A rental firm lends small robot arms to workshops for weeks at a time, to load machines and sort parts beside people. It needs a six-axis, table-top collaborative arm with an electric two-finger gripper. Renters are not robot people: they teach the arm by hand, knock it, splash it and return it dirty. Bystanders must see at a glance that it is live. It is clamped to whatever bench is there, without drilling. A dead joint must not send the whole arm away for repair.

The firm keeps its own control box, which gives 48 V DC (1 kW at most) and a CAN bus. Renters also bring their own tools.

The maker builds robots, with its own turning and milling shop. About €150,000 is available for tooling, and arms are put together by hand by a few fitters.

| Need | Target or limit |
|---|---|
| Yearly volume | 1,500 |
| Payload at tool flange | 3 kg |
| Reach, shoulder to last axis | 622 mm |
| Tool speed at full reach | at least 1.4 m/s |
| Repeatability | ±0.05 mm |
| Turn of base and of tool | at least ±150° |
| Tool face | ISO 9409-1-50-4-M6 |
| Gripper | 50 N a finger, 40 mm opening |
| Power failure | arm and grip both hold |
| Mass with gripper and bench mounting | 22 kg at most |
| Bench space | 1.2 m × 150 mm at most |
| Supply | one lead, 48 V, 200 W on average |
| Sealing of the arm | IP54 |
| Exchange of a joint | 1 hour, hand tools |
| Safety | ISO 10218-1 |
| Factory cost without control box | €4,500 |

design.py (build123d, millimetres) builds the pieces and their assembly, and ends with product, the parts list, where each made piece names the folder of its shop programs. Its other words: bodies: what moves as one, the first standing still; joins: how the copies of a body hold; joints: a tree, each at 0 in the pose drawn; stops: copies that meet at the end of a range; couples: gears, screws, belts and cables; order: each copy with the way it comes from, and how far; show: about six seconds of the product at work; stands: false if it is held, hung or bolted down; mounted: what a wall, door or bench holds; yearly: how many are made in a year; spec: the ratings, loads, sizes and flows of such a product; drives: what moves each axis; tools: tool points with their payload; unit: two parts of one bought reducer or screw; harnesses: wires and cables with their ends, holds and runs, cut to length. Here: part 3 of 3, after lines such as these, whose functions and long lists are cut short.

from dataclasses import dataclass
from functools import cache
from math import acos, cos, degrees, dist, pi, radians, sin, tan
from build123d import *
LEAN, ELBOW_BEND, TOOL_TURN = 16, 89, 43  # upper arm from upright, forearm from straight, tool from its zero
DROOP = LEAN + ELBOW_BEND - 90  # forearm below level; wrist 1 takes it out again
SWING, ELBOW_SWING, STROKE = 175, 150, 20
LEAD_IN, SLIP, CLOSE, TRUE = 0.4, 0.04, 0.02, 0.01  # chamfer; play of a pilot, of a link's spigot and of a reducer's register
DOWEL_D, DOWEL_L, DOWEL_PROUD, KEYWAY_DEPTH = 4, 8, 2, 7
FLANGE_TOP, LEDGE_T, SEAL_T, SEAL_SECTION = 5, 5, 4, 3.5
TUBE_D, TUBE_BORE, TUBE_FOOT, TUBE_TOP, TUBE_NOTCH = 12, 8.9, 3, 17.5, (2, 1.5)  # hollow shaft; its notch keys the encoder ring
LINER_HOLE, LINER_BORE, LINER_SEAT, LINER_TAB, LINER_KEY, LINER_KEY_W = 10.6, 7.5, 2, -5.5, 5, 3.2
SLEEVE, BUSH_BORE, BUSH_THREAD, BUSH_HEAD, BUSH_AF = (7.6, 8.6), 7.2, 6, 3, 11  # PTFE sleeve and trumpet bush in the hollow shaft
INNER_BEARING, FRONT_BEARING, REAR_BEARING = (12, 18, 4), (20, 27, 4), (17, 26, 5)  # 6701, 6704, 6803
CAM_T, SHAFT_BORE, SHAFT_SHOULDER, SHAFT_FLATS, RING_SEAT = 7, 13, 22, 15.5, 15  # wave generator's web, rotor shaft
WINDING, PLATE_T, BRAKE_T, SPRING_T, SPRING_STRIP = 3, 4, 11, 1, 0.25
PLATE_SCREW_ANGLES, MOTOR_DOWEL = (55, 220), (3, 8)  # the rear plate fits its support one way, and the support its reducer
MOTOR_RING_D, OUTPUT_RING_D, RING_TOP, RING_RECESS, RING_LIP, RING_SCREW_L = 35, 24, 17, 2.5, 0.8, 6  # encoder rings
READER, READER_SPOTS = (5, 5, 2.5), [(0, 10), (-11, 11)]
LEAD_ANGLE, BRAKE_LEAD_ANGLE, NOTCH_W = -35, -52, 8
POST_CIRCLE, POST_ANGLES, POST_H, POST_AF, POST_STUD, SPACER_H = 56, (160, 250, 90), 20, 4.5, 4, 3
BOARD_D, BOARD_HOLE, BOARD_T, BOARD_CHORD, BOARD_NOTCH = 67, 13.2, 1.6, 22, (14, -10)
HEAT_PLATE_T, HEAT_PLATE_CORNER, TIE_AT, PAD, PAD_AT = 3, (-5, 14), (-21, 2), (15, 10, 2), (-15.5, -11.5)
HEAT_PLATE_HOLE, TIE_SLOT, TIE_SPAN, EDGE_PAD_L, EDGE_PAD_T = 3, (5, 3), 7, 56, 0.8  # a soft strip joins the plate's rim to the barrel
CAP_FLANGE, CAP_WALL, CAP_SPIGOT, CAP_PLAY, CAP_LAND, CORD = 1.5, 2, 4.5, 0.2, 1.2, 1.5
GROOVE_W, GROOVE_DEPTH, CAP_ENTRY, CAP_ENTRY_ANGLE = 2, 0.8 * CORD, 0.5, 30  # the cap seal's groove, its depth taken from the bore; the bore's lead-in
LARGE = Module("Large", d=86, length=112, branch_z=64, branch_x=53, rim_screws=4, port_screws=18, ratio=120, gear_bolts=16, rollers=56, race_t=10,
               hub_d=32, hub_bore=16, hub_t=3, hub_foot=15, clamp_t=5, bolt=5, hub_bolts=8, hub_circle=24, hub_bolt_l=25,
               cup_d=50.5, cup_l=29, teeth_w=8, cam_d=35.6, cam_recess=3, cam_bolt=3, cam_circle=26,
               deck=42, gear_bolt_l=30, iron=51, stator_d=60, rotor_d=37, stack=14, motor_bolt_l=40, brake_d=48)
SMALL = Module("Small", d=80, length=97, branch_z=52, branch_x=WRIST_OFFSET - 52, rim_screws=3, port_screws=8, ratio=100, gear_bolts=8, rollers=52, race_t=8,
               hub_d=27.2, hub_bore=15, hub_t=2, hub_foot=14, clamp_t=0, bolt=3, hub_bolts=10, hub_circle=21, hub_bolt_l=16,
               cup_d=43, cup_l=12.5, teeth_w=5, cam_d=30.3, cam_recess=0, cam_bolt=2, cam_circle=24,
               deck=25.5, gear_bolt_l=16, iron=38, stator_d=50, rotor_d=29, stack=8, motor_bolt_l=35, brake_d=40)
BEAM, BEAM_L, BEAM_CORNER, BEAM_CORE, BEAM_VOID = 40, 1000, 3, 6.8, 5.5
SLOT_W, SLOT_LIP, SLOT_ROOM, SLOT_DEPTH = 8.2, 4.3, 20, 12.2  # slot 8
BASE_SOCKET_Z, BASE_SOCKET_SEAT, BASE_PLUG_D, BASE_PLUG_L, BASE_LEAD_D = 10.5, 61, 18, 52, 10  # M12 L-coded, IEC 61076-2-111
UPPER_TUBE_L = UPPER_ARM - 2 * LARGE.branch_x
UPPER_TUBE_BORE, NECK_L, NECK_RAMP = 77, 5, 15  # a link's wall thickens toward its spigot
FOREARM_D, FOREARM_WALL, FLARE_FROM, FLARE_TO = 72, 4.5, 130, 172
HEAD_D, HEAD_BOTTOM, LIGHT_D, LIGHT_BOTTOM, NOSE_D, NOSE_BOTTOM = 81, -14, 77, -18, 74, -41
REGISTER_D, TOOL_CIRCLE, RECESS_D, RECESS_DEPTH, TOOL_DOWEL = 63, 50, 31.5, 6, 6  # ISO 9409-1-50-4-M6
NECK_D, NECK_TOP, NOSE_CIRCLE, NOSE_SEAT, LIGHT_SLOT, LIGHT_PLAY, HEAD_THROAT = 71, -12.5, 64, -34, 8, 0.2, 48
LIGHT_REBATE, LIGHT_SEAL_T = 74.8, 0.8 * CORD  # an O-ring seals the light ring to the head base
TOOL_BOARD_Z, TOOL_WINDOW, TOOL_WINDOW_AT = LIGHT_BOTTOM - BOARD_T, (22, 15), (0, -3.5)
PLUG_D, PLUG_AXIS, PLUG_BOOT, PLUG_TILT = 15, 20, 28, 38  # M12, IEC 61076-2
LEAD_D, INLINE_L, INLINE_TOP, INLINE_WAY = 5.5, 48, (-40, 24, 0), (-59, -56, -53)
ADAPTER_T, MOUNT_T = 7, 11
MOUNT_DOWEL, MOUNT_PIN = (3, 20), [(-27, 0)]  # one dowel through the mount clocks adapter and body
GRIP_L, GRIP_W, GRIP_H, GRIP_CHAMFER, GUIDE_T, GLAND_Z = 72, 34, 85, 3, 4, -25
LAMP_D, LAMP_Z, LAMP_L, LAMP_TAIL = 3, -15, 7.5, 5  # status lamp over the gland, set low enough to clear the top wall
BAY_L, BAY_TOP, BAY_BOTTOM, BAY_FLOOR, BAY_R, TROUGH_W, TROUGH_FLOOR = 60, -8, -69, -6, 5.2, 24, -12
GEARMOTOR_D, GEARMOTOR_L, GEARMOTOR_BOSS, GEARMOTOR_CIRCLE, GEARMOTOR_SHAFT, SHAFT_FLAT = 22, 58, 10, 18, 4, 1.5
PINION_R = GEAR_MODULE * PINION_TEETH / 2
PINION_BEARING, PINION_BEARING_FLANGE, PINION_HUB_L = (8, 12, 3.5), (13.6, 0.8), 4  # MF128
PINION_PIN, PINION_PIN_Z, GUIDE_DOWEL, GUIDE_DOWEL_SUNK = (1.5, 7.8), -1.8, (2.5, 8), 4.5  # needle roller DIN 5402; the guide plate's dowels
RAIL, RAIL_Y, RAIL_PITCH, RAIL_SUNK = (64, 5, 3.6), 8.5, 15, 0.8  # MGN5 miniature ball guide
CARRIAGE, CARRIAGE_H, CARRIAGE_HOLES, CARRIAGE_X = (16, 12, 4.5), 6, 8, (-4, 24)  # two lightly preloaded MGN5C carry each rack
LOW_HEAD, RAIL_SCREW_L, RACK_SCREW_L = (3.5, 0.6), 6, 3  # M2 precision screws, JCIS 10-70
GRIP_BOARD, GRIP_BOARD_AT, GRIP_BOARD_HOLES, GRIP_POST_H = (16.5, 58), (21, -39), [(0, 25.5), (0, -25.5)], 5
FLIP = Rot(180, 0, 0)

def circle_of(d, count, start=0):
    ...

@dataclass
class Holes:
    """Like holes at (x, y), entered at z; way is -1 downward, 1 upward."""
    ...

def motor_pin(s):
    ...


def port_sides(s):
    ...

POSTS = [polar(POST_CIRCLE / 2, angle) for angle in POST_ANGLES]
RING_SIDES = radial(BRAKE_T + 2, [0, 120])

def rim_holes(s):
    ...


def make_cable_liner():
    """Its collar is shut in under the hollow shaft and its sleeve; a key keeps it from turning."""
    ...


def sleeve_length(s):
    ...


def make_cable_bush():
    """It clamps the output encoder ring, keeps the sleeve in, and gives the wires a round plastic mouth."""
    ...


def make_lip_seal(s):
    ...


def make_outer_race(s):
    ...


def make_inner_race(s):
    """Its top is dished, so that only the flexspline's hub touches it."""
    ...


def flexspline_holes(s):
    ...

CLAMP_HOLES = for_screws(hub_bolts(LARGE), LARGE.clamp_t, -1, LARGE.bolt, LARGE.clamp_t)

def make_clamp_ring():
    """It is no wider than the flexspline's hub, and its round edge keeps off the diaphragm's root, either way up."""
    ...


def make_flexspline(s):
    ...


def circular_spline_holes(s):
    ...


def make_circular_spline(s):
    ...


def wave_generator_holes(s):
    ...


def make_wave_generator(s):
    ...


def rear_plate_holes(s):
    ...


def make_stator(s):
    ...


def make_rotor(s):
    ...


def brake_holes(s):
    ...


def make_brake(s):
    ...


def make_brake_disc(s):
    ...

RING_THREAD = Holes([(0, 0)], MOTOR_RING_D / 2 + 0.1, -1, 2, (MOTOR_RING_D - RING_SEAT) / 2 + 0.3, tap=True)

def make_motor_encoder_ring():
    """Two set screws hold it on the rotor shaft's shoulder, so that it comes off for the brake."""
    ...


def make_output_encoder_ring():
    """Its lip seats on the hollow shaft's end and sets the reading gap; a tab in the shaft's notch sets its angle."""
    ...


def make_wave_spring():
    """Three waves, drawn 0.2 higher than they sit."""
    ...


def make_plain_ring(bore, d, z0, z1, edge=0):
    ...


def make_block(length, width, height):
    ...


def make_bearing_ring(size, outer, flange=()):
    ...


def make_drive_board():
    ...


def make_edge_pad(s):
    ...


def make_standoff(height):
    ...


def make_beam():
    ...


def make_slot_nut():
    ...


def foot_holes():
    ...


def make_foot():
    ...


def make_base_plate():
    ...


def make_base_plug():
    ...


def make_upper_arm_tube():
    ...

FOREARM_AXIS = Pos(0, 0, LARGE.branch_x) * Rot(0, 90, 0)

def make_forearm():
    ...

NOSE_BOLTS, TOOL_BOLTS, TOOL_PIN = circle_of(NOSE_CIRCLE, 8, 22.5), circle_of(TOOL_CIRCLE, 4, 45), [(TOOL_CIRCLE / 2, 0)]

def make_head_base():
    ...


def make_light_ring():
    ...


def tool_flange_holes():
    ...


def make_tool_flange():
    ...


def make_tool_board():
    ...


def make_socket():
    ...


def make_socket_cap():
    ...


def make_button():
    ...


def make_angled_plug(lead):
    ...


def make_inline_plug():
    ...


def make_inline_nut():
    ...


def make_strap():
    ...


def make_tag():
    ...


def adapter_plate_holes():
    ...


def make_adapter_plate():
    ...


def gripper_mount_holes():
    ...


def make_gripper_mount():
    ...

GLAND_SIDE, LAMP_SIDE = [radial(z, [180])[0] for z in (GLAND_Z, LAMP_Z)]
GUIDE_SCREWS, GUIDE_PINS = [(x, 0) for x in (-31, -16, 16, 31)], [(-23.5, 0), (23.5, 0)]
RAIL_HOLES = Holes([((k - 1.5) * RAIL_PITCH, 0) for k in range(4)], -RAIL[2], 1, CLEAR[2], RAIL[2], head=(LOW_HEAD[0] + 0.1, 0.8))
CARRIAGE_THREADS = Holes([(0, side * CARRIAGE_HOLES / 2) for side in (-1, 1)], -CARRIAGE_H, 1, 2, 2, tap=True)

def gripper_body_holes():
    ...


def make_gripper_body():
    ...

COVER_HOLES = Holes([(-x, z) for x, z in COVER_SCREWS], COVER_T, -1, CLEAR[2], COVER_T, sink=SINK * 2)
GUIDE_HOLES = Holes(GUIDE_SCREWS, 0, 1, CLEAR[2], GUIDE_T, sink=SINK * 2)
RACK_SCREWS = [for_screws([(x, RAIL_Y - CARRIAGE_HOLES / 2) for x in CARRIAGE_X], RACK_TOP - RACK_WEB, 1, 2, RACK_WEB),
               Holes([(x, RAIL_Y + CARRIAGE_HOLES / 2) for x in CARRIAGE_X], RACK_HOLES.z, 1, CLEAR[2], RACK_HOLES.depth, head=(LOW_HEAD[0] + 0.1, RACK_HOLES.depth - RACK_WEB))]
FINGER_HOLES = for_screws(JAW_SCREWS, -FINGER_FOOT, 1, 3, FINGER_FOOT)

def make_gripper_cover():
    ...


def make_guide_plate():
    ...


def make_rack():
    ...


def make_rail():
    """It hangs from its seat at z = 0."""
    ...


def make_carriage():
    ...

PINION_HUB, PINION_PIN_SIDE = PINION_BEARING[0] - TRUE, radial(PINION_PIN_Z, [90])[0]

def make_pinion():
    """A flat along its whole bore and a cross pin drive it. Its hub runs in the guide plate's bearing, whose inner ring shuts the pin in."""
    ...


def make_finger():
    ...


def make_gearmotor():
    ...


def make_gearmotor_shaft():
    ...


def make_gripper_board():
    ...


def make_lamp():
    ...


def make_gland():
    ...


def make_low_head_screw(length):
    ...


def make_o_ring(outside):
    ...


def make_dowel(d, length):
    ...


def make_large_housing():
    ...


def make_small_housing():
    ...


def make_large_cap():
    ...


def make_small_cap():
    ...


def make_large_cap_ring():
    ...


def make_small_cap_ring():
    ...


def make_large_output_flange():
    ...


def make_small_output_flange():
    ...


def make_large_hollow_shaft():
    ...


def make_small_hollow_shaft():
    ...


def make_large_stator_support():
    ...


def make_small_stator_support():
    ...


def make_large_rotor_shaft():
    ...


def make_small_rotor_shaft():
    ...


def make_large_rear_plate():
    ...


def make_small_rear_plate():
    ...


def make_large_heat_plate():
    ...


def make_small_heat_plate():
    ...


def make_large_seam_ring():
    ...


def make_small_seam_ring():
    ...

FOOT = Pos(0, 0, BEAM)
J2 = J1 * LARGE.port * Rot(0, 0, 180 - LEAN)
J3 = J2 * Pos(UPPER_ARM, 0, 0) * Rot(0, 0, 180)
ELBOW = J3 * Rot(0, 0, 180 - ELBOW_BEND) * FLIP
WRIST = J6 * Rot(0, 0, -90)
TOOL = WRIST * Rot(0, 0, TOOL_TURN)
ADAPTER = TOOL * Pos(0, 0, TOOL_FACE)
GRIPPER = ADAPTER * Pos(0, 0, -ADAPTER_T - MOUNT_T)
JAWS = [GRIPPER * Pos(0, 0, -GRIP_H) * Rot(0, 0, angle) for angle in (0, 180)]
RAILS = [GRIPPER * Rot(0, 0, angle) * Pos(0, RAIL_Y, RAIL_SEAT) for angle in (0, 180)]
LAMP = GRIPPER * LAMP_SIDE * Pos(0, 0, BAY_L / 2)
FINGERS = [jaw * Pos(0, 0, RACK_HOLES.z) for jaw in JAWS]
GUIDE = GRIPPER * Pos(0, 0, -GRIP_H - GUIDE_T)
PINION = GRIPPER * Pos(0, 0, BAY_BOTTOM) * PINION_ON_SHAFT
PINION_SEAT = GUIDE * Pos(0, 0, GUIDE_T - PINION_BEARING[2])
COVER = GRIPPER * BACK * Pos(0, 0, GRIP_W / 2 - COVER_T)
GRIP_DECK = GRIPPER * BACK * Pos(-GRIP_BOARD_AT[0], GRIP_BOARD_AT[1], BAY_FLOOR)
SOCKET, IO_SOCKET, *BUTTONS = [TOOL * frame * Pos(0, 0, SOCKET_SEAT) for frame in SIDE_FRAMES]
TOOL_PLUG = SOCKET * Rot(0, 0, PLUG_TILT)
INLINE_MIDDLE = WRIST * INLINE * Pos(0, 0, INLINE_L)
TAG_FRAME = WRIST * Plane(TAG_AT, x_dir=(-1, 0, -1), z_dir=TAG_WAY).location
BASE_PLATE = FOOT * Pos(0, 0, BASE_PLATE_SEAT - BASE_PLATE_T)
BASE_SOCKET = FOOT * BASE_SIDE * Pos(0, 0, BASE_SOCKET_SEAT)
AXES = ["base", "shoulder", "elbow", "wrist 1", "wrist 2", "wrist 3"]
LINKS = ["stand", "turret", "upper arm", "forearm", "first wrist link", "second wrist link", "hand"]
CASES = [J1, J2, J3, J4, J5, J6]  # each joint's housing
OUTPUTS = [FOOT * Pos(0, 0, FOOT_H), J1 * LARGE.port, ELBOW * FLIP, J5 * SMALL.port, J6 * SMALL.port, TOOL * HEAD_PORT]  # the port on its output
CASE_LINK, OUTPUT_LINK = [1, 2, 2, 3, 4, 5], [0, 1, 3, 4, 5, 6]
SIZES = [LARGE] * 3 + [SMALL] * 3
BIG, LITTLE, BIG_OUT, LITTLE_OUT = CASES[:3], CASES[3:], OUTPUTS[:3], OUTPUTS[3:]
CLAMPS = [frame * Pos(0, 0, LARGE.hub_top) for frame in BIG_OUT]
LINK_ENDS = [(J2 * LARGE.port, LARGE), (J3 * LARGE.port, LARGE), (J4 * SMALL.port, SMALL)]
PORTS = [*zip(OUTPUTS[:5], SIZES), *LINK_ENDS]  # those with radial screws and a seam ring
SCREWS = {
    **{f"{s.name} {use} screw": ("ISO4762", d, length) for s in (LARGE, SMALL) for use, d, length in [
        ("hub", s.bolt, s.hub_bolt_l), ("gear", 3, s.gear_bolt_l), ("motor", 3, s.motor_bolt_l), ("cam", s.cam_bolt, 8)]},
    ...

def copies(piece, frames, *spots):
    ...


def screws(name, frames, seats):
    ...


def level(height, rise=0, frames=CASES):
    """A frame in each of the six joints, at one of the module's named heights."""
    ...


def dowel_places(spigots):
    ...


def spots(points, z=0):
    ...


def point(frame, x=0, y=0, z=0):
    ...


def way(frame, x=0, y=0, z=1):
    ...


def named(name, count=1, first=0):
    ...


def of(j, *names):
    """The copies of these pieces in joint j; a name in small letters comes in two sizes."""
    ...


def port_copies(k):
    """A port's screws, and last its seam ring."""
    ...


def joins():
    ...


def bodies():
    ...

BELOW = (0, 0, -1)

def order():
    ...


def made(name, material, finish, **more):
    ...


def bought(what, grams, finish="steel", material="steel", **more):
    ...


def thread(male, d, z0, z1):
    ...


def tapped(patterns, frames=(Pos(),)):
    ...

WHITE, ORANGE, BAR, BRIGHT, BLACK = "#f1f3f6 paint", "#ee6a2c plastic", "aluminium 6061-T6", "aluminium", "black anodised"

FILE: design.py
def sized_pieces(s, gear, torque, holding, flange, grams):
    # Reducer, roller bearing and lip seal have standard cups, teeth, rollers and lips; their outer rims are to the robot maker's order
    n, reducer = s.name, f"strain wave reducer component set, {gear}, {s.ratio}:1, greased"
    roller, motor = f"crossed roller bearing {s.hub_bore}x{s.bore}, with mounting holes", f"frameless brushless motor {s.stator_d}x{s.stack}, 48 V, {torque} N m"
    brake = f"spring-applied brake {s.brake_d}x{BRAKE_T}, 48 V, {holding} N m"
    outer, inner, spline, cup, cam, stator, rotor, magnet, disc = grams
    return {
        **made(f"{n} housing", "aluminium A356", WHITE), **made(f"{n} cap", "PC-ABS", "#f1f3f6 plastic"), **made(f"{n} cap ring", "PC-ABS", ORANGE),
        **made(f"{n} seam ring", "TPE", "#f1f3f6 plastic"), **made(f"{n} heat plate", "aluminium 5052-H32", BRIGHT),
        **made(f"{n} output flange", *flange), **made(f"{n} hollow shaft", "stainless steel 304", "stainless steel"),
        **made(f"{n} stator support", BAR, BRIGHT), **made(f"{n} rotor shaft", "steel C45", "steel"), **made(f"{n} rear plate", BAR, BRIGHT),
        f"{n} roller bearing outer ring": bought(roller, outer), f"{n} roller bearing inner ring": bought(roller, inner),
        f"{n} circular spline": bought(reducer, spline, threads=tapped(circular_spline_holes(s))), f"{n} flexspline": bought(reducer, cup), f"{n} wave generator": bought(reducer, cam),
        f"{n} stator": bought(motor, stator, "copper"), f"{n} rotor": bought(motor, rotor),
        f"{n} brake": bought(brake, magnet, "blackened steel"), f"{n} brake disc": bought(brake, disc),
        f"{n} lip seal": bought(f"rotary shaft seal {s.land}x{s.seal_d:g}x{SEAL_T}, NBR", 4, "black rubber", "rubber NBR"),
        f"{n} shaft sleeve": bought(f"PTFE tube {SLEEVE[0]}x{SLEEVE[1]}, {sleeve_length(s)} long", 2, "white plastic", "PTFE"),
        f"{n} edge pad": bought(f"self-adhesive thermal gap pad {EDGE_PAD_L}x{HEAT_PLATE_T}x1, squeezed to {EDGE_PAD_T}", 0.5, "blue rubber", "silicone"),
        f"{n} cap seal": {"bought": f"ORING {s.bore - 2 * CORD - 1:g}x{CORD}"}}


def pieces():
    gearmotor, inline = "brushless gear motor 22 mm, 24 V, 10 W, 84:1, with Hall sensors, spring-applied brake 0.02 N m and cross-drilled D shaft", "M12 in-line connector pair, 8 pins, moulded"
    guide = f"miniature linear ball guide MGN5, {RAIL[0]} long, two carriages, light preload, greased"
    looks = {"Foot bolt": "blackened steel", "Finger screw": "blackened steel", "Guide screw": "blackened steel", "Cover screw": "blackened steel"}
    return {
        **made("Beam", "aluminium 6063-T6", BRIGHT), **made("Foot", "aluminium A356", WHITE), **made("Base plate", "aluminium 5052-H32", BRIGHT),
        **made("Upper arm tube", BAR, WHITE), **made("Forearm", "aluminium A356", WHITE),
        **sized_pieces(LARGE, "high-torque full-length cup size 20", 0.7, 1, ("steel C45", "blackened steel"), (145, 160, 305, 35, 100, 190, 80, 115, 12)),
        **sized_pieces(SMALL, "short cup size 17", 0.25, 0.3, ("aluminium 7075-T6", "dark grey anodised"), (100, 125, 100, 16, 50, 90, 25, 75, 7)),
        **made("Cable liner", "acetal (POM)", "black plastic"), **made("Drive board", "FR4", "green"), **made("Clamp ring", "alloy steel 42CrMo4", "steel"),
        **made("Head base", BAR, BRIGHT), **made("Light ring", "PC", "#bfe6ff plastic"), **made("Tool flange", BAR, BRIGHT), **made("Tool board", "FR4", "green"),
        **made("Adapter plate", BAR, BRIGHT), **made("Gripper mount", BAR, BRIGHT), **made("Gripper body", BAR, BLACK), **made("Gripper cover", "aluminium 5052-H32", BLACK),
        **made("Guide plate", "aluminium 5052-H32", BLACK), **made("Rack", "alloy steel 42CrMo4", "blackened steel"), **made("Pinion", "alloy steel 42CrMo4", "steel"),
        **made("Finger", BAR, BLACK), **made("Gripper board", "FR4", "green"),
        **{f"Shaft bearing {side} ring": bought("ball bearing 6701-2RS 12x18x4", 1.5) for side in ("outer", "inner")},
        **{f"Front bearing {side} ring": bought("ball bearing 6704-2RS 20x27x4", 3) for side in ("outer", "inner")},
        **{f"Rear bearing {side} ring": {"bought": "BEARING 6803"} for side in ("outer", "inner")},
        **{f"Pinion bearing {side} ring": bought("flanged ball bearing MF128-2RS 8x12x3.5", 0.6) for side in ("outer", "inner")},
        "Pinion pin": bought("hardened needle roller DIN 5402 1.5x7.8", 0.1, material="bearing steel 100Cr6"),
        "Wave spring": bought("wave spring washer 22x26, 1.8 free, 30 N at 1.0", 0.3, material="spring steel", flexible=True),
        "Motor encoder ring": bought("magnetic encoder ring 15x35 on a set-screw hub, 32 pole pairs", 11, "dark grey plastic", "aluminium", threads=tapped([RING_THREAD], RING_SIDES)),
        "Output encoder ring": bought("magnetic encoder ring 12x24 on a keyed hub, absolute", 3, "dark grey plastic", "aluminium"),
        **{f"{side} encoder reader": bought(f"off-axis magnetic {side.lower()} encoder read head, 3.3 V, SPI", 0.1, "black plastic", "plastic") for side in ("Output", "Motor")},
        "Standoff": bought(f"hex standoff M2.5x{POST_H}, male-female", 2.3, "brass", "brass", threads=[thread(True, 2.5, 0, -POST_STUD), thread(False, 2.5, POST_H, POST_H - 8)]),
        "Gripper standoff": bought(f"hex standoff M2.5x{GRIP_POST_H}, male-female", 0.7, "brass", "brass", threads=[thread(True, 2.5, 0, -POST_STUD), thread(False, 2.5, GRIP_POST_H, 0.6)]),
        "Spacer": bought(f"round spacer 2.7x5x{SPACER_H}", 0.3, "brass", "brass"), "Thermal pad": bought("self-adhesive thermal gap pad 15x10x2.5, squeezed to 2", 0.8, "blue rubber", "silicone"),
        "Flange dowel": {"bought": f"ISO2338 {DOWEL_D}x{DOWEL_L}"}, "Link dowel": {"bought": f"ISO2338 {DOWEL_D}x{DOWEL_L}"}, "Tool dowel": {"bought": f"ISO2338 {TOOL_DOWEL}x12"},
        **{name: {"bought": f"ISO2338 {d}x{length}"} for name, (d, length) in [("Motor dowel", MOTOR_DOWEL), ("Mount dowel", MOUNT_DOWEL), ("Guide dowel", GUIDE_DOWEL)]},
        "Light seal": {"bought": f"ORING {NECK_D}x{CORD}"},
        "Cable bush": bought("threaded cable bush M10x1 with a trumpet mouth", 0.5, "black plastic", "PA6", threads=[thread(True, 10, 0, -BUSH_THREAD)]),
        "Rail": bought(guide, 9, "stainless steel"), "Carriage": bought(guide, 4, "stainless steel", threads=tapped([CARRIAGE_THREADS])),
        **{name: bought(f"low-head precision screw M2x{length}", 0.15, threads=[thread(True, 2, 0, -length)]) for name, length in [("Rail screw", RAIL_SCREW_L), ("Rack screw", RACK_SCREW_L)]},
        "Lamp": bought("LED indicator 3 mm, green, 2 V 5 mA, with leads", 0.2, "#7fe08a plastic", "plastic"),
        "Slot nut": bought("slot nut M6 for slot 8", 10, "zinc steel", threads=[thread(False, 6, 0, -6)]),
        "Base socket": bought("M12 L-coded panel socket, 63 V 16 A, with leads, two on each power contact", 14, material="brass", threads=[thread(True, 12, 0, -12), thread(True, 12, 2, 10)]),
        "Base plug": bought("M12 L-coded straight plug, 63 V 16 A", 28, "black plastic", "plastic", threads=[thread(False, 12, 3, 10)]),
        "Tool socket": bought("M12 A-coded panel socket, 8 pins, 30 V 2 A, with leads", 14, material="brass", threads=[thread(True, 12, 0, -12), thread(True, 12, 2, 10)]),
        "Socket cap": bought("M12 sealing cap", 1, "black plastic", "plastic", threads=[thread(False, 12, 3, 10)]),
        "Tool plug": bought("M12 A-coded angled plug, 8 pins, 30 V 2 A", 18, "black plastic", "plastic", threads=[thread(False, 12, 3, 10)]),
        "In-line plug": bought(inline, 9, "black plastic", "plastic"), "In-line nut": bought(inline, 12, "chrome", "brass"),
        "Button": bought("metal push button switch M12x1, IP65, 24 V, solder lugs", 8, "stainless steel", threads=[thread(True, 12, 0, -14)]),
        "Gland": bought("cable gland M10x1 with bend relief", 2, "black plastic", "plastic", threads=[thread(True, 10, 0, -6)]),
        "Strap": bought("hook-and-loop cable strap with eye", 4, "#dfe2f5 plastic", "fabric"), "Tag": bought("wrap-round cable flag tag", 0.4, "#f3e66a plastic", "PVC"),
        "Gearmotor": bought(gearmotor, 85, threads=tapped([Holes(circle_of(GEARMOTOR_CIRCLE, 2), 0, 1, 2, 5.5, tap=True)])), "Gearmotor shaft": bought(gearmotor, 2),
        **{name: {"bought": f"{standard} M{d:g}x{length}", **({"finish": looks[name]} if name in looks else {})} for name, (standard, d, length) in SCREWS.items()}}


# ================================================================ wiring
# 48 V comes isolated from the control box's 1 kW supply, which limits at 21 A, through a 12 A slow fuse: 4.2 A on average, 8 A without end, and 20 A for the
#   seconds in which all six axes give their rated output; peak torque is given at low speed, within that power.
#   The stop button makes the drives brake (category 1); then the contactors cut the rail and the brakes close. The box's chopper
#   and resistor lie on the arm's side of the contactors, and hold the rail under 52 V while the motors feed it.
#   The base lead's screen earths the foot through the socket's shell.
#   The rail runs with the bus pair through the base lead and the trunk sections, from drive board to drive board and on to the tool board.
#   As far as the elbow's board each pole has two AWG18 wires (14.4 A) on two contacts (17 A), behind a 16 A socket and a 2.5 mm2 lead (17 A), all without end.
#   Each section beyond is AWG20 (6.7 A), and starts at its board's outlet +48F, behind the 5 A slow fuse F2.
#   In the hollow shafts the fine-stranded wires lie loose and greased in a PTFE sleeve, so that each twists alone: 1,650 degrees a metre in the large joints,
#   where AWG18 bears 2,000, and 2,000 in the wrists, where AWG20 bears 2,500. The bus is a twisted pair without a jacket in every section; the twist
#   changes its 12 mm lay by 7 % at most.
# Each drive board: bridge Q1-Q6, watched by a thermistor, to its motor by the motor leads (J3); fuse F1 and two relay drivers in series, read back by the controller, to its brake by
#   the brake leads (J4); 3.3 V, 0.1 A for the controller and the two encoder readers on its underside.
# Tool board: 24 V, 1 A from U2 for the lamps and the gripper socket (J3, with RS485); 24 V, 0.5 A from U5, proof against shorts, for the I/O socket (J2) with its
#   two self-protected outputs and its 0 to 10 V output; the two buttons on J4.
# Gripper board: 24 V, 0.6 A (0.85 A peak) by the tool lead and gripper lead (J1); U1 drives the gear motor, whose Hall sensors share J2; Q1 lifts its brake (J3)
#   only while the jaws move, so that the work stays held without power; the lamp on J4.
TRUNK_NETS = "+48V GND CANH CANL".split()
COLOURS = ["red", "black", "white", "green", "yellow", "grey", "pink", "blue"]
TOOL_NETS, IO_NETS, GRIP_NETS = "+24V GND A B".split(), "+24IO GND DI0 DI1 DO0 DO1 AI AO".split(), "U V W +3V3 GND H1 H2 H3".split()
BRANCH_PINS, SHAFT_PINS, TOOL_PINS = "+48V GND CANH +48V GND CANL", "+48V GND CANH +48F +48V GND CANL GND", " ".join(TRUNK_NETS)  # J2 and the foot's pair; J1; tool board
BUS_PAIR, BUS_PAIR_D = "2x0.08 twisted pair PTFE torsion cable", 1.4
BUNDLE_R, GRIP_AMPS = {18: 2.2, 20: 1.45}, [0.6, 0.6, 0.05, 0.05]  # a trunk's radius by its power wires' gauge
TRUNK_GAUGE, TRUNK_AMPS, CONTACT_AMPS = [18, 18, 20, 20, 20, 20], [8, 7, 3.5, 2.7, 1.8, 0.9], 8.5  # in each hollow shaft


def led(frame, *points):
    return [point(frame, *p) for p in points]


def lead_end(copy, frame, at, out=(0, 0, 1), row=(1, 0, 0), pitch=1.2, by="lead"):
    return {"on": copy, "by": by, "at": point(frame, *at), "out": way(frame, *out), "row": way(frame, *row), "pitch": pitch}


def straight_through(nets, kinds, amps, a="a", b="b"):
    return [[net, f"{a}.{k + 1}", f"{b}.{k + 1}", kind, load] for k, (net, kind, load) in enumerate(zip(nets, kinds, amps))]


def fine(count, grade="PTFE"):
    return [f"AWG26 {grade} {colour}" for colour in COLOURS[:count]]


def closed(j):
    return of(j, "Heat plate screw")[-1]


def trunk_plug(j, port=None):
    """A joint's own section, whose housing goes on after threading; or the one that comes in by that port, once it is screwed up."""
    fitting = {"ref": "J1", "after": of(j, "Board screw")[0], "fitted_in_place": True} if port is None else {"ref": "J2", "after": port_copies(port)[-1]}
    return {"board": of(j, "Drive board")[0], "amps": CONTACT_AMPS, **fitting}


def shaft_side(j):
    """From a drive board over its heat plate's tie and down the hollow shaft, which takes the twist, to the liner's tie."""
    deck, s, liner, r = level("board", BOARD_T)[j], SIZES[j], of(j, "Cable liner")[0], BUNDLE_R[TRUNK_GAUGE[j]]
    holds = {"plate": {"tie": of(j, "heat plate")[0], "at": point(deck, *TIE_AT, SPACER_H + HEAT_PLATE_T + r), "along": way(deck, 0, 1, 0), "after": closed(j)},
             "liner": {"tie": liner, "at": point(OUTPUTS[j], LINER_BORE / 2 - r, 0, LINER_TAB + 2), "along": way(OUTPUTS[j]), "after": closed(j)}}
    loop = led(deck, (-18, -10, 9), (-8, -11, 10), (-1, -3, 7), (0, 0, -5), (0, 0, 12 - s.board))
    return holds, [34, *led(deck, (-8, 18, 6), (-18, 13, 8.5)), "plate", s.board + 52, *loop, "liner"]


def branch_side(j):
    """From the branch through the window to a drive board."""
    s = SIZES[j]
    return led(CASES[j], (s.d / 2, 0, s.branch_z + 8), (s.d / 2 - 3, 0, s.board - 4))


def taped(copy, frame, r, z, after):
    return {"tape": {"by": "tape", "on": copy, "at": point(frame, r, 0, z), "along": way(frame), "after": after}}


def pins_of(end, net):
    layout = TOOL_PINS if end.get("board") == "Tool board-1" else SHAFT_PINS if end.get("ref") == "J1" else BRANCH_PINS
    return [str(k + 1) for k, name in enumerate(layout.split()) if name == net]


def trunk(name, after, a, b, holds, via, gauge, amps):
    count, plus = (2, "+48V") if gauge == 18 else (1, "+48F>+48V")
    wires = [[net, f"a.{pins_of(a, net.split('>')[0])[k]}", f"b.{pins_of(b, net.split('>')[-1])[k]}", f"AWG{gauge} PTFE flex {colour}", amps / count]
             for k in range(count) for net, colour in zip((plus, "GND"), COLOURS)]
    cores = [[net, *pins_of(a, net), *pins_of(b, net), colour, 0.05] for net, colour in zip(TRUNK_NETS[2:], COLOURS[2:])]
    return {"name": f"{name} trunk", "after": after, "ends": {"a": a, "b": b}, "holds": holds, "runs": [["a", *via, "b"]],
            "wires": wires, "cables": [{"kind": BUS_PAIR, "d": BUS_PAIR_D, "from": "a", "to": "b", "cores": cores}]}


def foot_pair(side, mates):
    """The in-line pair at which the base joint parts from the socket's leads."""
    return {"body": "stand", "by": "Micro-Fit 2x3", "at": point(FOOT, 0, 15, 36), "out": [side, 0, 0], "row": [0, 0, 1], "mates": mates, "amps": CONTACT_AMPS}

def trunks():
    beyond = [  # for each hollow shaft: far end, further holds, the way there
        (foot_pair(-1, "Socket trunk.b"), {}, [68, *led(FOOT, (-8, -2, 56), (-22, 2, 42))]),
        (trunk_plug(0, 1), {}, [64, *branch_side(0)]),
        (trunk_plug(3, 7), taped("Forearm-1", ELBOW * FOREARM_AXIS, FOREARM_D / 2 - FOREARM_WALL - BUNDLE_R[20], FLARE_FROM - 5, port_copies(2)[-1]),
         [150, *led(ELBOW, (12, 0, 26), (60, 0, 32)), "tape", 138, *branch_side(3)]),
        (trunk_plug(4, 3), {}, [55, *branch_side(4)]),
        (trunk_plug(5, 4), {}, [55, *branch_side(5)]),
        ({"board": "Tool board-1", "ref": "J1"}, {}, [75, *led(TOOL, (2, -8, -10), (-8, -18, -6), (-20, -6, -5), (-17, 9, -9))])]
    out = [trunk("Socket", "Base socket-1", lead_end("Base socket-1", BASE_SOCKET, (0, 0, -12), BELOW, pitch=1.8), {**foot_pair(1, "Base trunk.b"), "fitted_in_place": True}, {},
                 [62, *led(FOOT, (32, 0, 11), (24, 0, 24), (24, 8, 35))], TRUNK_GAUGE[0], TRUNK_AMPS[0])]
    for j, (end, more, onward) in enumerate(beyond):
        holds, via = shaft_side(j)
        out.append(trunk(AXES[j].capitalize(), of(j, "Board screw")[0], trunk_plug(j), end, {**holds, **more}, via + onward, TRUNK_GAUGE[j], TRUNK_AMPS[j]))
    laid = port_copies(5)[-1]
    tape = taped("Upper arm tube-1", LINK_ENDS[0][0] * Rot(0, 0, 180), UPPER_TUBE_BORE / 2 - BUNDLE_R[18], UPPER_TUBE_L / 2 + 20, laid)
    return [*out, trunk("Upper arm", laid, trunk_plug(1, 5), trunk_plug(2, 6), tape,
                        [150, point(J2, LARGE.branch_x + 7, 0, LARGE.branch_z + 22), "tape", 118, point(J3, LARGE.branch_x + 7, 0, LARGE.branch_z + 22)], 18, 5.5)]


def joint_leads(j):
    s, frame, board, name = SIZES[j], CASES[j], of(j, "Drive board")[0], AXES[j].capitalize()
    motor = lead_end(of(j, "stator")[0], frame * Rot(0, 0, LEAD_ANGLE), (s.stator_d / 2 - 3, 0, s.iron + s.stack + WINDING), row=(0, 1, 0), pitch=1.5)
    brake = lead_end(of(j, "brake")[0], frame * Rot(0, 0, BRAKE_LEAD_ANGLE), (s.brake_d / 2, 0, s.plate_top + BRAKE_T - 3), (1, 0, 0), (0, 1, 0))
    return [{"name": f"{name} motor leads", "after": closed(j), "ends": {"a": motor, "b": {"board": board, "ref": "J3", "fitted_in_place": True}},
             "runs": [["a", 40, *led(frame, (24, -16, s.board - 5)), "b"]],
             "wires": straight_through("WVU", [f"AWG20 PTFE {colour}" for colour in ("blue", "white", "brown")], [4.8 if s is LARGE else 1.4] * 3)},
            {"name": f"{name} brake leads", "after": closed(j), "ends": {"a": brake, "b": {"board": board, "ref": "J4"}},
             "runs": [{"via": ["a", 28, *led(frame, (18, -24, s.board - 3)), "b"], "cover": "twisted"}], "wires": straight_through(["FUSED", "BRAKE"], fine(2), [0.1] * 2)}]


def head_leads():
    inward = {"at": (0, 0, -12), "out": BELOW, "row": (0, 1, 0), "pitch": 1}
    return [{"name": "Gripper socket leads", "after": "Tool board screw-3", "ends": {"a": lead_end("Tool socket-1", SOCKET, **inward), "b": {"board": "Tool board-1", "ref": "J3"}},
             "runs": [{"via": ["a", 38, *led(TOOL, (1, -12, -28), (5, -6, -22), (9, -5, -16)), "b"], "cover": "twisted"}], "wires": straight_through(TOOL_NETS, fine(4), GRIP_AMPS)},
            {"name": "I/O socket leads", "after": "Tool board screw-3", "ends": {"a": lead_end("Tool socket-2", IO_SOCKET, **inward), "b": {"board": "Tool board-1", "ref": "J2"}},
             "runs": [["a", 47, *led(TOOL, (0, 8, -28), (1, 0, -22), (2, -6, -16)), "b"]], "wires": straight_through(IO_NETS, fine(8), [0.5, 0.5] + [0.1] * 6)},
            {"name": "Button leads", "after": "Button-2",
             "ends": {"a": {"board": "Tool board-1", "ref": "J4", "after": "Tool board screw-3"},
                      **{f"b{k + 1}": lead_end(f"Button-{k + 1}", frame, (0, 0, -14), BELOW, pitch=3, by="solder") for k, frame in enumerate(BUTTONS)}},
             "holds": {"fork": {"at": point(TOOL, -6, -5, -24), "along": way(TOOL), "body": "hand"}},
             "runs": [["a", 14, "fork"], ["fork", 36, *led(TOOL, (2, -2, -34), (12, 0, -31)), "b1"], ["fork", 21, *led(TOOL, (-11, -2, -30)), "b2"]],
             "wires": [[net, f"a.{k + 1}", f"b{k // 2 + 1}.{k % 2 + 1}", kind, 0.01] for k, (net, kind) in enumerate(zip(["KEY1", "GND", "KEY2", "GND"], fine(4)))]}]


def gripper_leads():
    def cable(a, b):
        return {"kind": "4x0.14 twisted-pair PUR cable", "d": LEAD_D, "from": a, "to": b,
                "cores": [[net, str(k + 1), str(k + 1), COLOURS[k], GRIP_AMPS[k]] for k, net in enumerate(TOOL_NETS)]}

    def inline(k):
        side = 2 * k - 3
        return {"on": f"In-line plug-{3 - k}", "drawn": f"In-line plug-{k}", "by": "M12 8", "at": point(INLINE_MIDDLE, z=side * INLINE_L), "out": way(INLINE_MIDDLE, z=side)}

    def on_board(ref):
        return {"board": "Gripper board-1", "ref": ref}

    def motor_side(z):
        return lead_end("Gearmotor-1", GRIPPER * Rot(0, 0, 55), (GEARMOTOR_D / 2, 0, BAY_BOTTOM + z), (1, 0, 0), (0, 0, 1), 1)

    gland = GRIPPER * GLAND_SIDE * Pos(0, 0, GRIP_L / 2)
    plug = {"on": "Tool socket-1", "drawn": "Tool plug-1", "by": "M12 8", "at": point(TOOL_PLUG, PLUG_BOOT, 0, PLUG_AXIS), "out": way(TOOL_PLUG), "exit": way(TOOL_PLUG, 1, 0, 0)}
    return [{"name": "Tool lead", "ends": {"a": plug, "b": inline(1)},
             "holds": {"tape": {"by": "tape", "on": "Gripper body-1", "at": point(GRIPPER, (GRIP_L + LEAD_D) / 2, 0, -10), "along": way(GRIPPER, 0, 3, 1)}},
             "runs": [["a", 74, *led(WRIST, (54, -12, -70)), "tape", 138, *led(WRIST, (8, 49, -50), (2, 52, -14), (-19, 44, 5)), "b"]], "cables": [cable("a", "b")]},
            {"name": "Gripper lead", "after": "Gland-1",
             "ends": {"a": {**inline(2), "after": "In-line plug-2"}, "strip": {"by": "strip", "at": point(gland, z=-8.5), "along": way(gland), "body": "hand"},
                      "b": {**on_board("J1"), "fitted_in_place": True}},
             "holds": {"gland": {"by": "Gland-1", "at": point(gland, z=1.5), "along": way(gland)}, "tag": {"by": "Tag-1", "at": point(TAG_FRAME), "along": way(TAG_FRAME), "after": "Tag-1"}},
             "runs": [["a", 50, "tag", 78, *led(WRIST, (-68, -46, -100)), "gland", 10, "strip"], ["strip", 62, *led(GRIPPER, (-16, 6, -24), (0, 13.2, -22), (14, 13, -21)), "b"]],
             "cables": [cable("a", "strip")], "wires": straight_through(TOOL_NETS, fine(4), GRIP_AMPS, "strip")},
            {"name": "Gear motor leads", "after": "Gland-1", "ends": {"a": motor_side(38), "b": on_board("J2")},
             "runs": [["a", 36, *led(GRIPPER, (14, 12.5, -38), (18, 12, -49)), "b"]], "wires": straight_through(GRIP_NETS, fine(8), [0.6] * 3 + [0.02] * 5)},
            {"name": "Grip brake leads", "after": "Gland-1", "ends": {"a": motor_side(GEARMOTOR_L - 4), "b": on_board("J3")},
             "runs": [["a", 40, *led(GRIPPER, (20, 13, -14), (27, 12, -22)), "b"]], "wires": straight_through(["+24V", "BRAKE"], fine(2), [0.08] * 2)},
            {"name": "Lamp leads", "after": "Gland-1", "ends": {"a": lead_end("Lamp-1", LAMP, (0, 0, -LAMP_TAIL), BELOW), "b": on_board("J4")},
             "runs": [["a", 84, *led(GRIPPER, (-18, -2, -20), (-15, 4, -38), (0, 13.2, -43)), "b"]], "wires": straight_through(["LAMP", "GND"], fine(2), [0.005] * 2)}]


def base_lead():
    return {"name": "Base lead", "after": "Base plug-1",
            "ends": {"a": {"on": "Base socket-1", "drawn": "Base plug-1", "by": "M12 power 4", "at": point(BASE_SOCKET, z=BASE_PLUG_L), "out": way(BASE_SOCKET)},
                     "b": {"by": "open", "at": [BEAM_L / 2, 8, BEAM - 10], "out": [-1, 0, 0.08]}},
            "runs": [["a", BEAM_L / 2 - BASE_SOCKET_SEAT - BASE_PLUG_L + 1.5, "b"]],
            "cables": [{"kind": "2x2.5 and a twisted pair, screened PUR hybrid cable", "d": BASE_LEAD_D, "from": "a", "to": "b",
                        "cores": [[net, str(k + 1), str(k + 1), f"{COLOURS[k]} {2.5 if k < 2 else 0.34} mm2", TRUNK_AMPS[0] if k < 2 else 0.05] for k, net in enumerate(TRUNK_NETS)]}]}


def harnesses():
    return [base_lead(), *trunks(), *[harness for j in range(6) for harness in joint_leads(j)], *head_leads(), *gripper_leads()]


# ================================================================ assembly
if __name__ == "__main__":
    assembly = Compound(children=[
        *copies(make_beam(), [Pos(0, y, BEAM / 2) for x, y in foot_holes()["bolts"].at[1:3]]),  # Beam
        *copies(make_slot_nut(), [FOOT], *spots(foot_holes()["bolts"].at, -SLOT_LIP)),  # Slot nut
        FOOT * make_foot(),  # Foot-1
        *screws("Foot bolt", [FOOT], foot_holes()["bolts"].seats()),  # Foot bolt
        BASE_PLATE * make_base_plate(),  # Base plate-1
        *screws("Base plate screw", [BASE_PLATE * FLIP], spots(foot_holes()["plate"].at)),  # Base plate screw
        BASE_SOCKET * make_socket(),  # Base socket-1
        BASE_SOCKET * make_base_plug(),  # Base plug-1
        *copies(make_large_housing(), BIG),  # Large housing
        *copies(make_lip_seal(LARGE), BIG),  # Large lip seal
        *copies(make_large_output_flange(), BIG_OUT),  # Large output flange
        *copies(make_large_hollow_shaft(), BIG_OUT),  # Large hollow shaft
        *copies(make_outer_race(LARGE), BIG),  # Large roller bearing outer ring
        *copies(make_inner_race(LARGE), BIG_OUT),  # Large roller bearing inner ring
        *copies(make_flexspline(LARGE), BIG_OUT),  # Large flexspline
        *copies(make_clamp_ring(), CLAMPS),  # Clamp ring
        *screws("Large hub screw", CLAMPS, CLAMP_HOLES.seats()),  # Large hub screw
        *copies(make_circular_spline(LARGE), BIG),  # Large circular spline
        *screws("Large gear screw", BIG, circular_spline_holes(LARGE)[0].seats()),  # Large gear screw
        *copies(make_wave_generator(LARGE), BIG),  # Large wave generator
        *screws("Large cam screw", BIG, wave_generator_holes(LARGE).seats()),  # Large cam screw
        *copies(make_large_rotor_shaft(), BIG),  # Large rotor shaft
        *copies(make_rotor(LARGE), BIG),  # Large rotor
        *copies(make_stator(LARGE), BIG),  # Large stator
        *copies(make_large_stator_support(), BIG),  # Large stator support
        *copies(make_large_rear_plate(), BIG),  # Large rear plate
        *screws("Large motor screw", BIG, rear_plate_holes(LARGE)[0].seats()),  # Large motor screw
        *copies(make_brake(LARGE), BIG),  # Large brake
        *copies(make_brake_disc(LARGE), BIG),  # Large brake disc
        *copies(make_large_heat_plate(), level("heat_plate")[:3]),  # Large heat plate
        *copies(make_edge_pad(LARGE), level("heat_plate")[:3]),  # Large edge pad
        *copies(make_o_ring(LARGE.bore), level("rim", -CAP_LAND - GROOVE_W / 2)[:3]),  # Large cap seal
        *copies(make_large_cap(), level("rim")[:3]),  # Large cap
        *copies(make_large_cap_ring(), level("rim", CAP_FLANGE)[:3]),  # Large cap ring
        *copies(make_plain_ring(*SLEEVE, TUBE_FOOT, TUBE_FOOT + sleeve_length(LARGE)), BIG_OUT),  # Large shaft sleeve
        *copies(make_large_seam_ring(), [frame for frame, s in PORTS if s is LARGE], Rot(0, 0, 180)),  # Large seam ring
        *copies(make_small_housing(), LITTLE),  # Small housing
        *copies(make_lip_seal(SMALL), LITTLE),  # Small lip seal
        *copies(make_small_output_flange(), LITTLE_OUT),  # Small output flange
        *copies(make_small_hollow_shaft(), LITTLE_OUT),  # Small hollow shaft
        *copies(make_outer_race(SMALL), LITTLE),  # Small roller bearing outer ring
        *copies(make_inner_race(SMALL), LITTLE_OUT),  # Small roller bearing inner ring
        *copies(make_flexspline(SMALL), LITTLE_OUT),  # Small flexspline
        *screws("Small hub screw", LITTLE_OUT, flexspline_holes(SMALL).seats()),  # Small hub screw
        *copies(make_circular_spline(SMALL), LITTLE),  # Small circular spline
        *screws("Small gear screw", LITTLE, circular_spline_holes(SMALL)[0].seats()),  # Small gear screw
        *copies(make_wave_generator(SMALL), LITTLE),  # Small wave generator
        *screws("Small cam screw", LITTLE, wave_generator_holes(SMALL).seats()),  # Small cam screw
        *copies(make_small_rotor_shaft(), LITTLE),  # Small rotor shaft
        *copies(make_rotor(SMALL), LITTLE),  # Small rotor
        *copies(make_stator(SMALL), LITTLE),  # Small stator
        *copies(make_small_stator_support(), LITTLE),  # Small stator support
        *copies(make_small_rear_plate(), LITTLE),  # Small rear plate
        *screws("Small motor screw", LITTLE, rear_plate_holes(SMALL)[0].seats()),  # Small motor screw
        *copies(make_brake(SMALL), LITTLE),  # Small brake
        *copies(make_brake_disc(SMALL), LITTLE),  # Small brake disc
        *copies(make_small_heat_plate(), level("heat_plate")[3:]),  # Small heat plate
        *copies(make_edge_pad(SMALL), level("heat_plate")[3:]),  # Small edge pad
        *copies(make_o_ring(SMALL.bore), level("rim", -CAP_LAND - GROOVE_W / 2)[3:]),  # Small cap seal
        *copies(make_small_cap(), level("rim")[3:]),  # Small cap
        *copies(make_small_cap_ring(), level("rim", CAP_FLANGE)[3:]),  # Small cap ring
        *copies(make_plain_ring(*SLEEVE, TUBE_FOOT, TUBE_FOOT + sleeve_length(SMALL)), LITTLE_OUT),  # Small shaft sleeve
        *copies(make_small_seam_ring(), [frame for frame, s in PORTS if s is SMALL], Rot(0, 0, 180)),  # Small seam ring
        *copies(make_dowel(DOWEL_D, DOWEL_L), dowel_places(zip(OUTPUTS, SIZES))),  # Flange dowel
        *copies(make_cable_liner(), OUTPUTS),  # Cable liner
        *copies(make_bearing_ring(INNER_BEARING, True), level("inner_bearing")),  # Shaft bearing outer ring
        *copies(make_bearing_ring(INNER_BEARING, False), level("inner_bearing")),  # Shaft bearing inner ring
        *copies(make_bearing_ring(FRONT_BEARING, True), level("front_bearing")),  # Front bearing outer ring
        *copies(make_bearing_ring(FRONT_BEARING, False), level("front_bearing")),  # Front bearing inner ring
        *copies(make_bearing_ring(REAR_BEARING, True), level("rear_bearing")),  # Rear bearing outer ring
        *copies(make_bearing_ring(REAR_BEARING, False), level("rear_bearing")),  # Rear bearing inner ring
        *copies(make_wave_spring(), level("rear_bearing", REAR_BEARING[2])),  # Wave spring
        *[copy for frame, s in zip(CASES, SIZES) for copy in screws("Brake screw", [frame], brake_holes(s).seats())],  # Brake screw
        *copies(make_motor_encoder_ring(), level("plate_top")),  # Motor encoder ring
        *screws("Ring screw", level("plate_top"), [side * Pos(0, 0, (RING_SEAT - CLOSE) / 2 + RING_SCREW_L) for side in RING_SIDES]),  # Ring screw
        *copies(make_output_encoder_ring(), level("plate_top", frames=OUTPUTS)),  # Output encoder ring
        *copies(make_cable_bush(), level("bush", frames=OUTPUTS)),  # Cable bush
        *screws("Plate screw", [seat for frame, s in zip(CASES, SIZES) for seat in rear_plate_holes(s)[1].seats(frame)], []),  # Plate screw
        *copies(make_dowel(*MOTOR_DOWEL), [frame * Pos(*motor_pin(s)[0]) for frame, s in zip(level("deck", -MOTOR_DOWEL[1] / 2), SIZES)]),  # Motor dowel
        *copies(make_standoff(POST_H), level("plate_top"), *spots(POSTS)),  # Standoff
        *copies(make_drive_board(), level("board")),  # Drive board
        *copies(make_block(*READER), level("board", -READER[2]), *spots(READER_SPOTS[:1])),  # Output encoder reader
        *copies(make_block(*READER), level("board", -READER[2]), *spots(READER_SPOTS[1:])),  # Motor encoder reader
        *screws("Board screw", level("board", BOARD_T), spots(POSTS[2:])),  # Board screw
        *copies(make_plain_ring(2.7, 5, 0, SPACER_H), level("board", BOARD_T), *spots(POSTS[:2])),  # Spacer
        *copies(make_block(*PAD), level("heat_plate", -PAD[2]), *spots([PAD_AT])),  # Thermal pad
        *screws("Heat plate screw", level("heat_plate", HEAT_PLATE_T), spots(POSTS[:2])),  # Heat plate screw
        *[copy for frame, s in zip(level("rim", CAP_FLANGE), SIZES) for copy in screws("Cap screw", [frame], rim_holes(s).seats())],  # Cap screw
        *copies(make_dowel(DOWEL_D, DOWEL_L), dowel_places(LINK_ENDS)),  # Link dowel
        LINK_ENDS[0][0] * make_upper_arm_tube(),  # Upper arm tube-1
        ELBOW * make_forearm(),  # Forearm-1
        *[copy for frame, s in PORTS for copy in screws("Port screw", [frame * side for side in port_sides(s)], [Pos(0, 0, s.band_seat / 2 - 0.2)])],  # Port screw
        TOOL * make_head_base(),  # Head base-1
        TOOL * make_light_ring(),  # Light ring-1
        TOOL * Pos(0, 0, HEAD_BOTTOM - LIGHT_SEAL_T / 2) * make_o_ring(NECK_D + 2 * CORD),  # Light seal-1
        TOOL * make_tool_flange(),  # Tool flange-1
        *screws("Head screw", [TOOL], tool_flange_holes()["screws"].seats()),  # Head screw
        TOOL * Pos(0, 0, TOOL_BOARD_Z) * make_tool_board(),  # Tool board-1
        *screws("Tool board screw", [TOOL], spots(tool_flange_holes()["board"].at, LIGHT_BOTTOM)),  # Tool board screw
        *copies(make_socket(), [SOCKET, IO_SOCKET]),  # Tool socket
        IO_SOCKET * make_socket_cap(),  # Socket cap-1
        *copies(make_button(), BUTTONS),  # Button
        ADAPTER * Pos(*TOOL_PIN[0], -6) * make_dowel(TOOL_DOWEL, 12),  # Tool dowel-1
        ADAPTER * make_adapter_plate(),  # Adapter plate-1
        *screws("Adapter screw", [ADAPTER], adapter_plate_holes()[0].seats()),  # Adapter screw
        GRIPPER * make_gripper_mount(),  # Gripper mount-1
        GRIPPER * Pos(*MOUNT_PIN[0], (MOUNT_T - MOUNT_DOWEL[1]) / 2) * make_dowel(*MOUNT_DOWEL),  # Mount dowel-1
        *screws("Mount screw", [GRIPPER], gripper_mount_holes()[0].seats()),  # Mount screw
        *screws("Body screw", [GRIPPER], gripper_mount_holes()[1].seats()),  # Body screw
        GRIPPER * make_gripper_body(),  # Gripper body-1
        COVER * make_gripper_cover(),  # Gripper cover-1
        *screws("Cover screw", [COVER], COVER_HOLES.seats()),  # Cover screw
        GRIPPER * Pos(0, 0, BAY_BOTTOM) * make_gearmotor(),  # Gearmotor-1
        GRIPPER * Pos(0, 0, BAY_BOTTOM) * make_gearmotor_shaft(),  # Gearmotor shaft-1
        *screws("Gearmotor screw", [GRIPPER], gripper_body_holes()["bottom"][0].seats()),  # Gearmotor screw
        PINION * make_pinion(),  # Pinion-1
        PINION * PINION_PIN_SIDE * Pos(0, 0, -PINION_PIN[1] / 2) * make_dowel(*PINION_PIN),  # Pinion pin-1
        PINION_SEAT * make_bearing_ring(PINION_BEARING, True, PINION_BEARING_FLANGE),  # Pinion bearing outer ring-1
        PINION_SEAT * make_bearing_ring(PINION_BEARING, False),  # Pinion bearing inner ring-1
        *copies(make_dowel(*GUIDE_DOWEL), [GUIDE], *spots(GUIDE_PINS, GUIDE_T + GUIDE_DOWEL_SUNK - GUIDE_DOWEL[1])),  # Guide dowel
        *copies(make_rail(), RAILS),  # Rail
        *copies(make_low_head_screw(RAIL_SCREW_L), RAILS, *RAIL_HOLES.seats()),  # Rail screw
        *copies(make_carriage(), RAILS, *[Pos(x, 0) for x in CARRIAGE_X]),  # Carriage
        *copies(make_rack(), JAWS),  # Rack
        *copies(make_low_head_screw(RACK_SCREW_L), JAWS, *[seat for holes in RACK_SCREWS for seat in holes.seats()]),  # Rack screw
        GUIDE * make_guide_plate(),  # Guide plate-1
        *screws("Guide screw", [GUIDE], GUIDE_HOLES.seats()),  # Guide screw
        *copies(make_finger(), FINGERS),  # Finger
        *screws("Finger screw", FINGERS, FINGER_HOLES.seats()),  # Finger screw
        *copies(make_standoff(GRIP_POST_H), [GRIP_DECK], *spots(GRIP_BOARD_HOLES)),  # Gripper standoff
        GRIP_DECK * Pos(0, 0, GRIP_POST_H) * make_gripper_board(),  # Gripper board-1
        *screws("Gripper board screw", [GRIP_DECK], spots(GRIP_BOARD_HOLES, GRIP_POST_H + BOARD_T)),  # Gripper board screw
        GRIPPER * GLAND_SIDE * Pos(0, 0, GRIP_L / 2) * make_gland(),  # Gland-1
        LAMP * make_lamp(),  # Lamp-1
        TOOL_PLUG * make_angled_plug(LEAD_D),  # Tool plug-1
        *copies(make_inline_plug(), [INLINE_MIDDLE * FLIP, INLINE_MIDDLE]),  # In-line plug
        INLINE_MIDDLE * make_inline_nut(),  # In-line nut-1
        WRIST * make_strap(),  # Strap-1
        TAG_FRAME * make_tag(),  # Tag-1
    ])

MID_TRAVEL = [0, LEAN, ELBOW_BEND, DROOP, 90, 90 - TOOL_TURN]
TRAVEL = [SWING, SWING, ELBOW_SWING, SWING, SWING, SWING]
JAW_FEED = radians(1) * PINION_R
GRIP_TURN = STROKE / JAW_FEED

product = {
    "name": "Six-axis collaborative arm with parallel gripper",
    "yearly": 1500,
    "pieces": pieces(),
    "bodies": bodies(),
    "joins": joins(),
    # The ranges are the controller's; it also keeps the arm off the beams and off itself.
    "joints": [
        *[{"name": axis, "type": "hinge", "on": LINKS[j], "moves": LINKS[j + 1], "at": point(CASES[j], z=SIZES[j].ledge_top + 3), "axis": way(CASES[j]),
           "range": [MID_TRAVEL[j] - TRAVEL[j], MID_TRAVEL[j] + TRAVEL[j]]} for j, axis in enumerate(AXES)],
        *[{"name": f"{axis} rotor", "type": "hinge", "on": LINKS[CASE_LINK[j]], "moves": f"{axis} rotor", "at": point(CASES[j], z=SIZES[j].iron), "axis": way(CASES[j])} for j, axis in enumerate(AXES)],
        {"name": "grip", "type": "hinge", "on": "hand", "moves": "pinion", "at": point(GRIPPER, z=BAY_BOTTOM), "axis": way(GRIPPER), "range": [0, GRIP_TURN]},
        *[{"name": f"jaw {k + 1}", "type": "slide", "on": "hand", "moves": f"jaw {k + 1}", "at": point(rail, sum(CARRIAGE_X) / 2, 0, -RAIL[2] / 2), "axis": way(rail, -1, 0, 0), "range": [0, STROKE]} for k, rail in enumerate(RAILS)]],
    "stops": [stop for k in (1, 2) for stop in ({"joint": f"jaw {k}", "at": 0, "between": [f"Rack-{k}", "Guide plate-1"]}, {"joint": f"jaw {k}", "at": STROKE, "between": ["Finger-1", "Finger-2"]})],
    "couples": [
        *[{"follows": f"{axis} rotor", "drive": axis, "ratio": SIZES[j].ratio * (1 if CASE_LINK[j] > j else -1), "between": of(j, "wave generator", "flexspline"), "unit": True} for j, axis in enumerate(AXES)],
        *[{"follows": f"jaw {k}", "drive": "grip", "ratio": JAW_FEED, "between": [f"Rack-{k}", "Pinion-1"]} for k in (1, 2)]],
    # Both motors run at 3,000 rpm, and give twice their torque for seconds. Large: 0.7 N m x 120 x 0.8 = 67; its reducer is rated 52 at 2,000 rpm, and bears 64 on
    # average and 113 at starts and stops. Small: 0.25 x 100 x 0.8 = 20; its reducer is rated 16, and bears 37 at starts and stops.
    # Gripper: 17 mN m x 84 x 0.72 = 1 N m, or 66 N at each fingertip; its brake holds 1.7 N m at the pinion.
    "drives": [
        *[{"joint": axis, "by": of(j, "stator", "rotor"), "brake": True, **({"rated": 64, "peak": 96, "speed": 150} if SIZES[j] is LARGE else {"rated": 16, "peak": 28, "speed": 180})} for j, axis in enumerate(AXES)],
        {"joint": "grip", "by": ["Gearmotor-1", "Gearmotor shaft-1"], "brake": True, "rated": 1, "peak": 1.2, "speed": 400}],
    "tools": [{"on": "Tool flange-1", "at": point(ADAPTER), "payload_kg": 3}],
    "harnesses": harnesses(),
    "order": order(),
    "show": [
        {"move": {"base": 45, "shoulder": -8, "elbow": -12, "wrist 1": -20, "wrist 3": -43}, "seconds": 1.2},
        {"move": {"shoulder": -22, "elbow": -18, "wrist 1": -40}, "seconds": 0.7},
        {"move": {"grip": 100}, "seconds": 0.4},
        {"move": {"base": 10, "shoulder": 12, "elbow": 15, "wrist 1": 10, "wrist 2": 50, "wrist 3": 30}, "seconds": 1.3},
        {"move": {"base": -25, "shoulder": -8, "elbow": -10, "wrist 1": -18, "wrist 2": 0, "wrist 3": 0}, "seconds": 1.2},
        {"move": {"grip": 0}, "seconds": 0.4},
        {"move": {"base": 0, "shoulder": 0, "elbow": 0, "wrist 1": 0}, "seconds": 0.8}],
    "mounted": named("Beam", 2),  # clamped to a table; table and clamps are left out
    "stands": False,
    # 15 kg of arm; gripper and adapter (0.6 kg) and beams (4 kg) are estimates
    # IP54 is the arm's, with flange sealant on the spigots and the base plate; the gripper's jaw slots are open
    "spec": {"grams": 19600, "volts": 48, "watts": 200, "ip": 54, "mates": [["Tool flange-1", "PCD 50"], ["Foot-1", "PCD 110"]],
             "work": [{"drive": "grip", "by": "motor", "out": "jaw 1", "travel": STROKE, "newtons": 50, "rated": 1000}]},
}
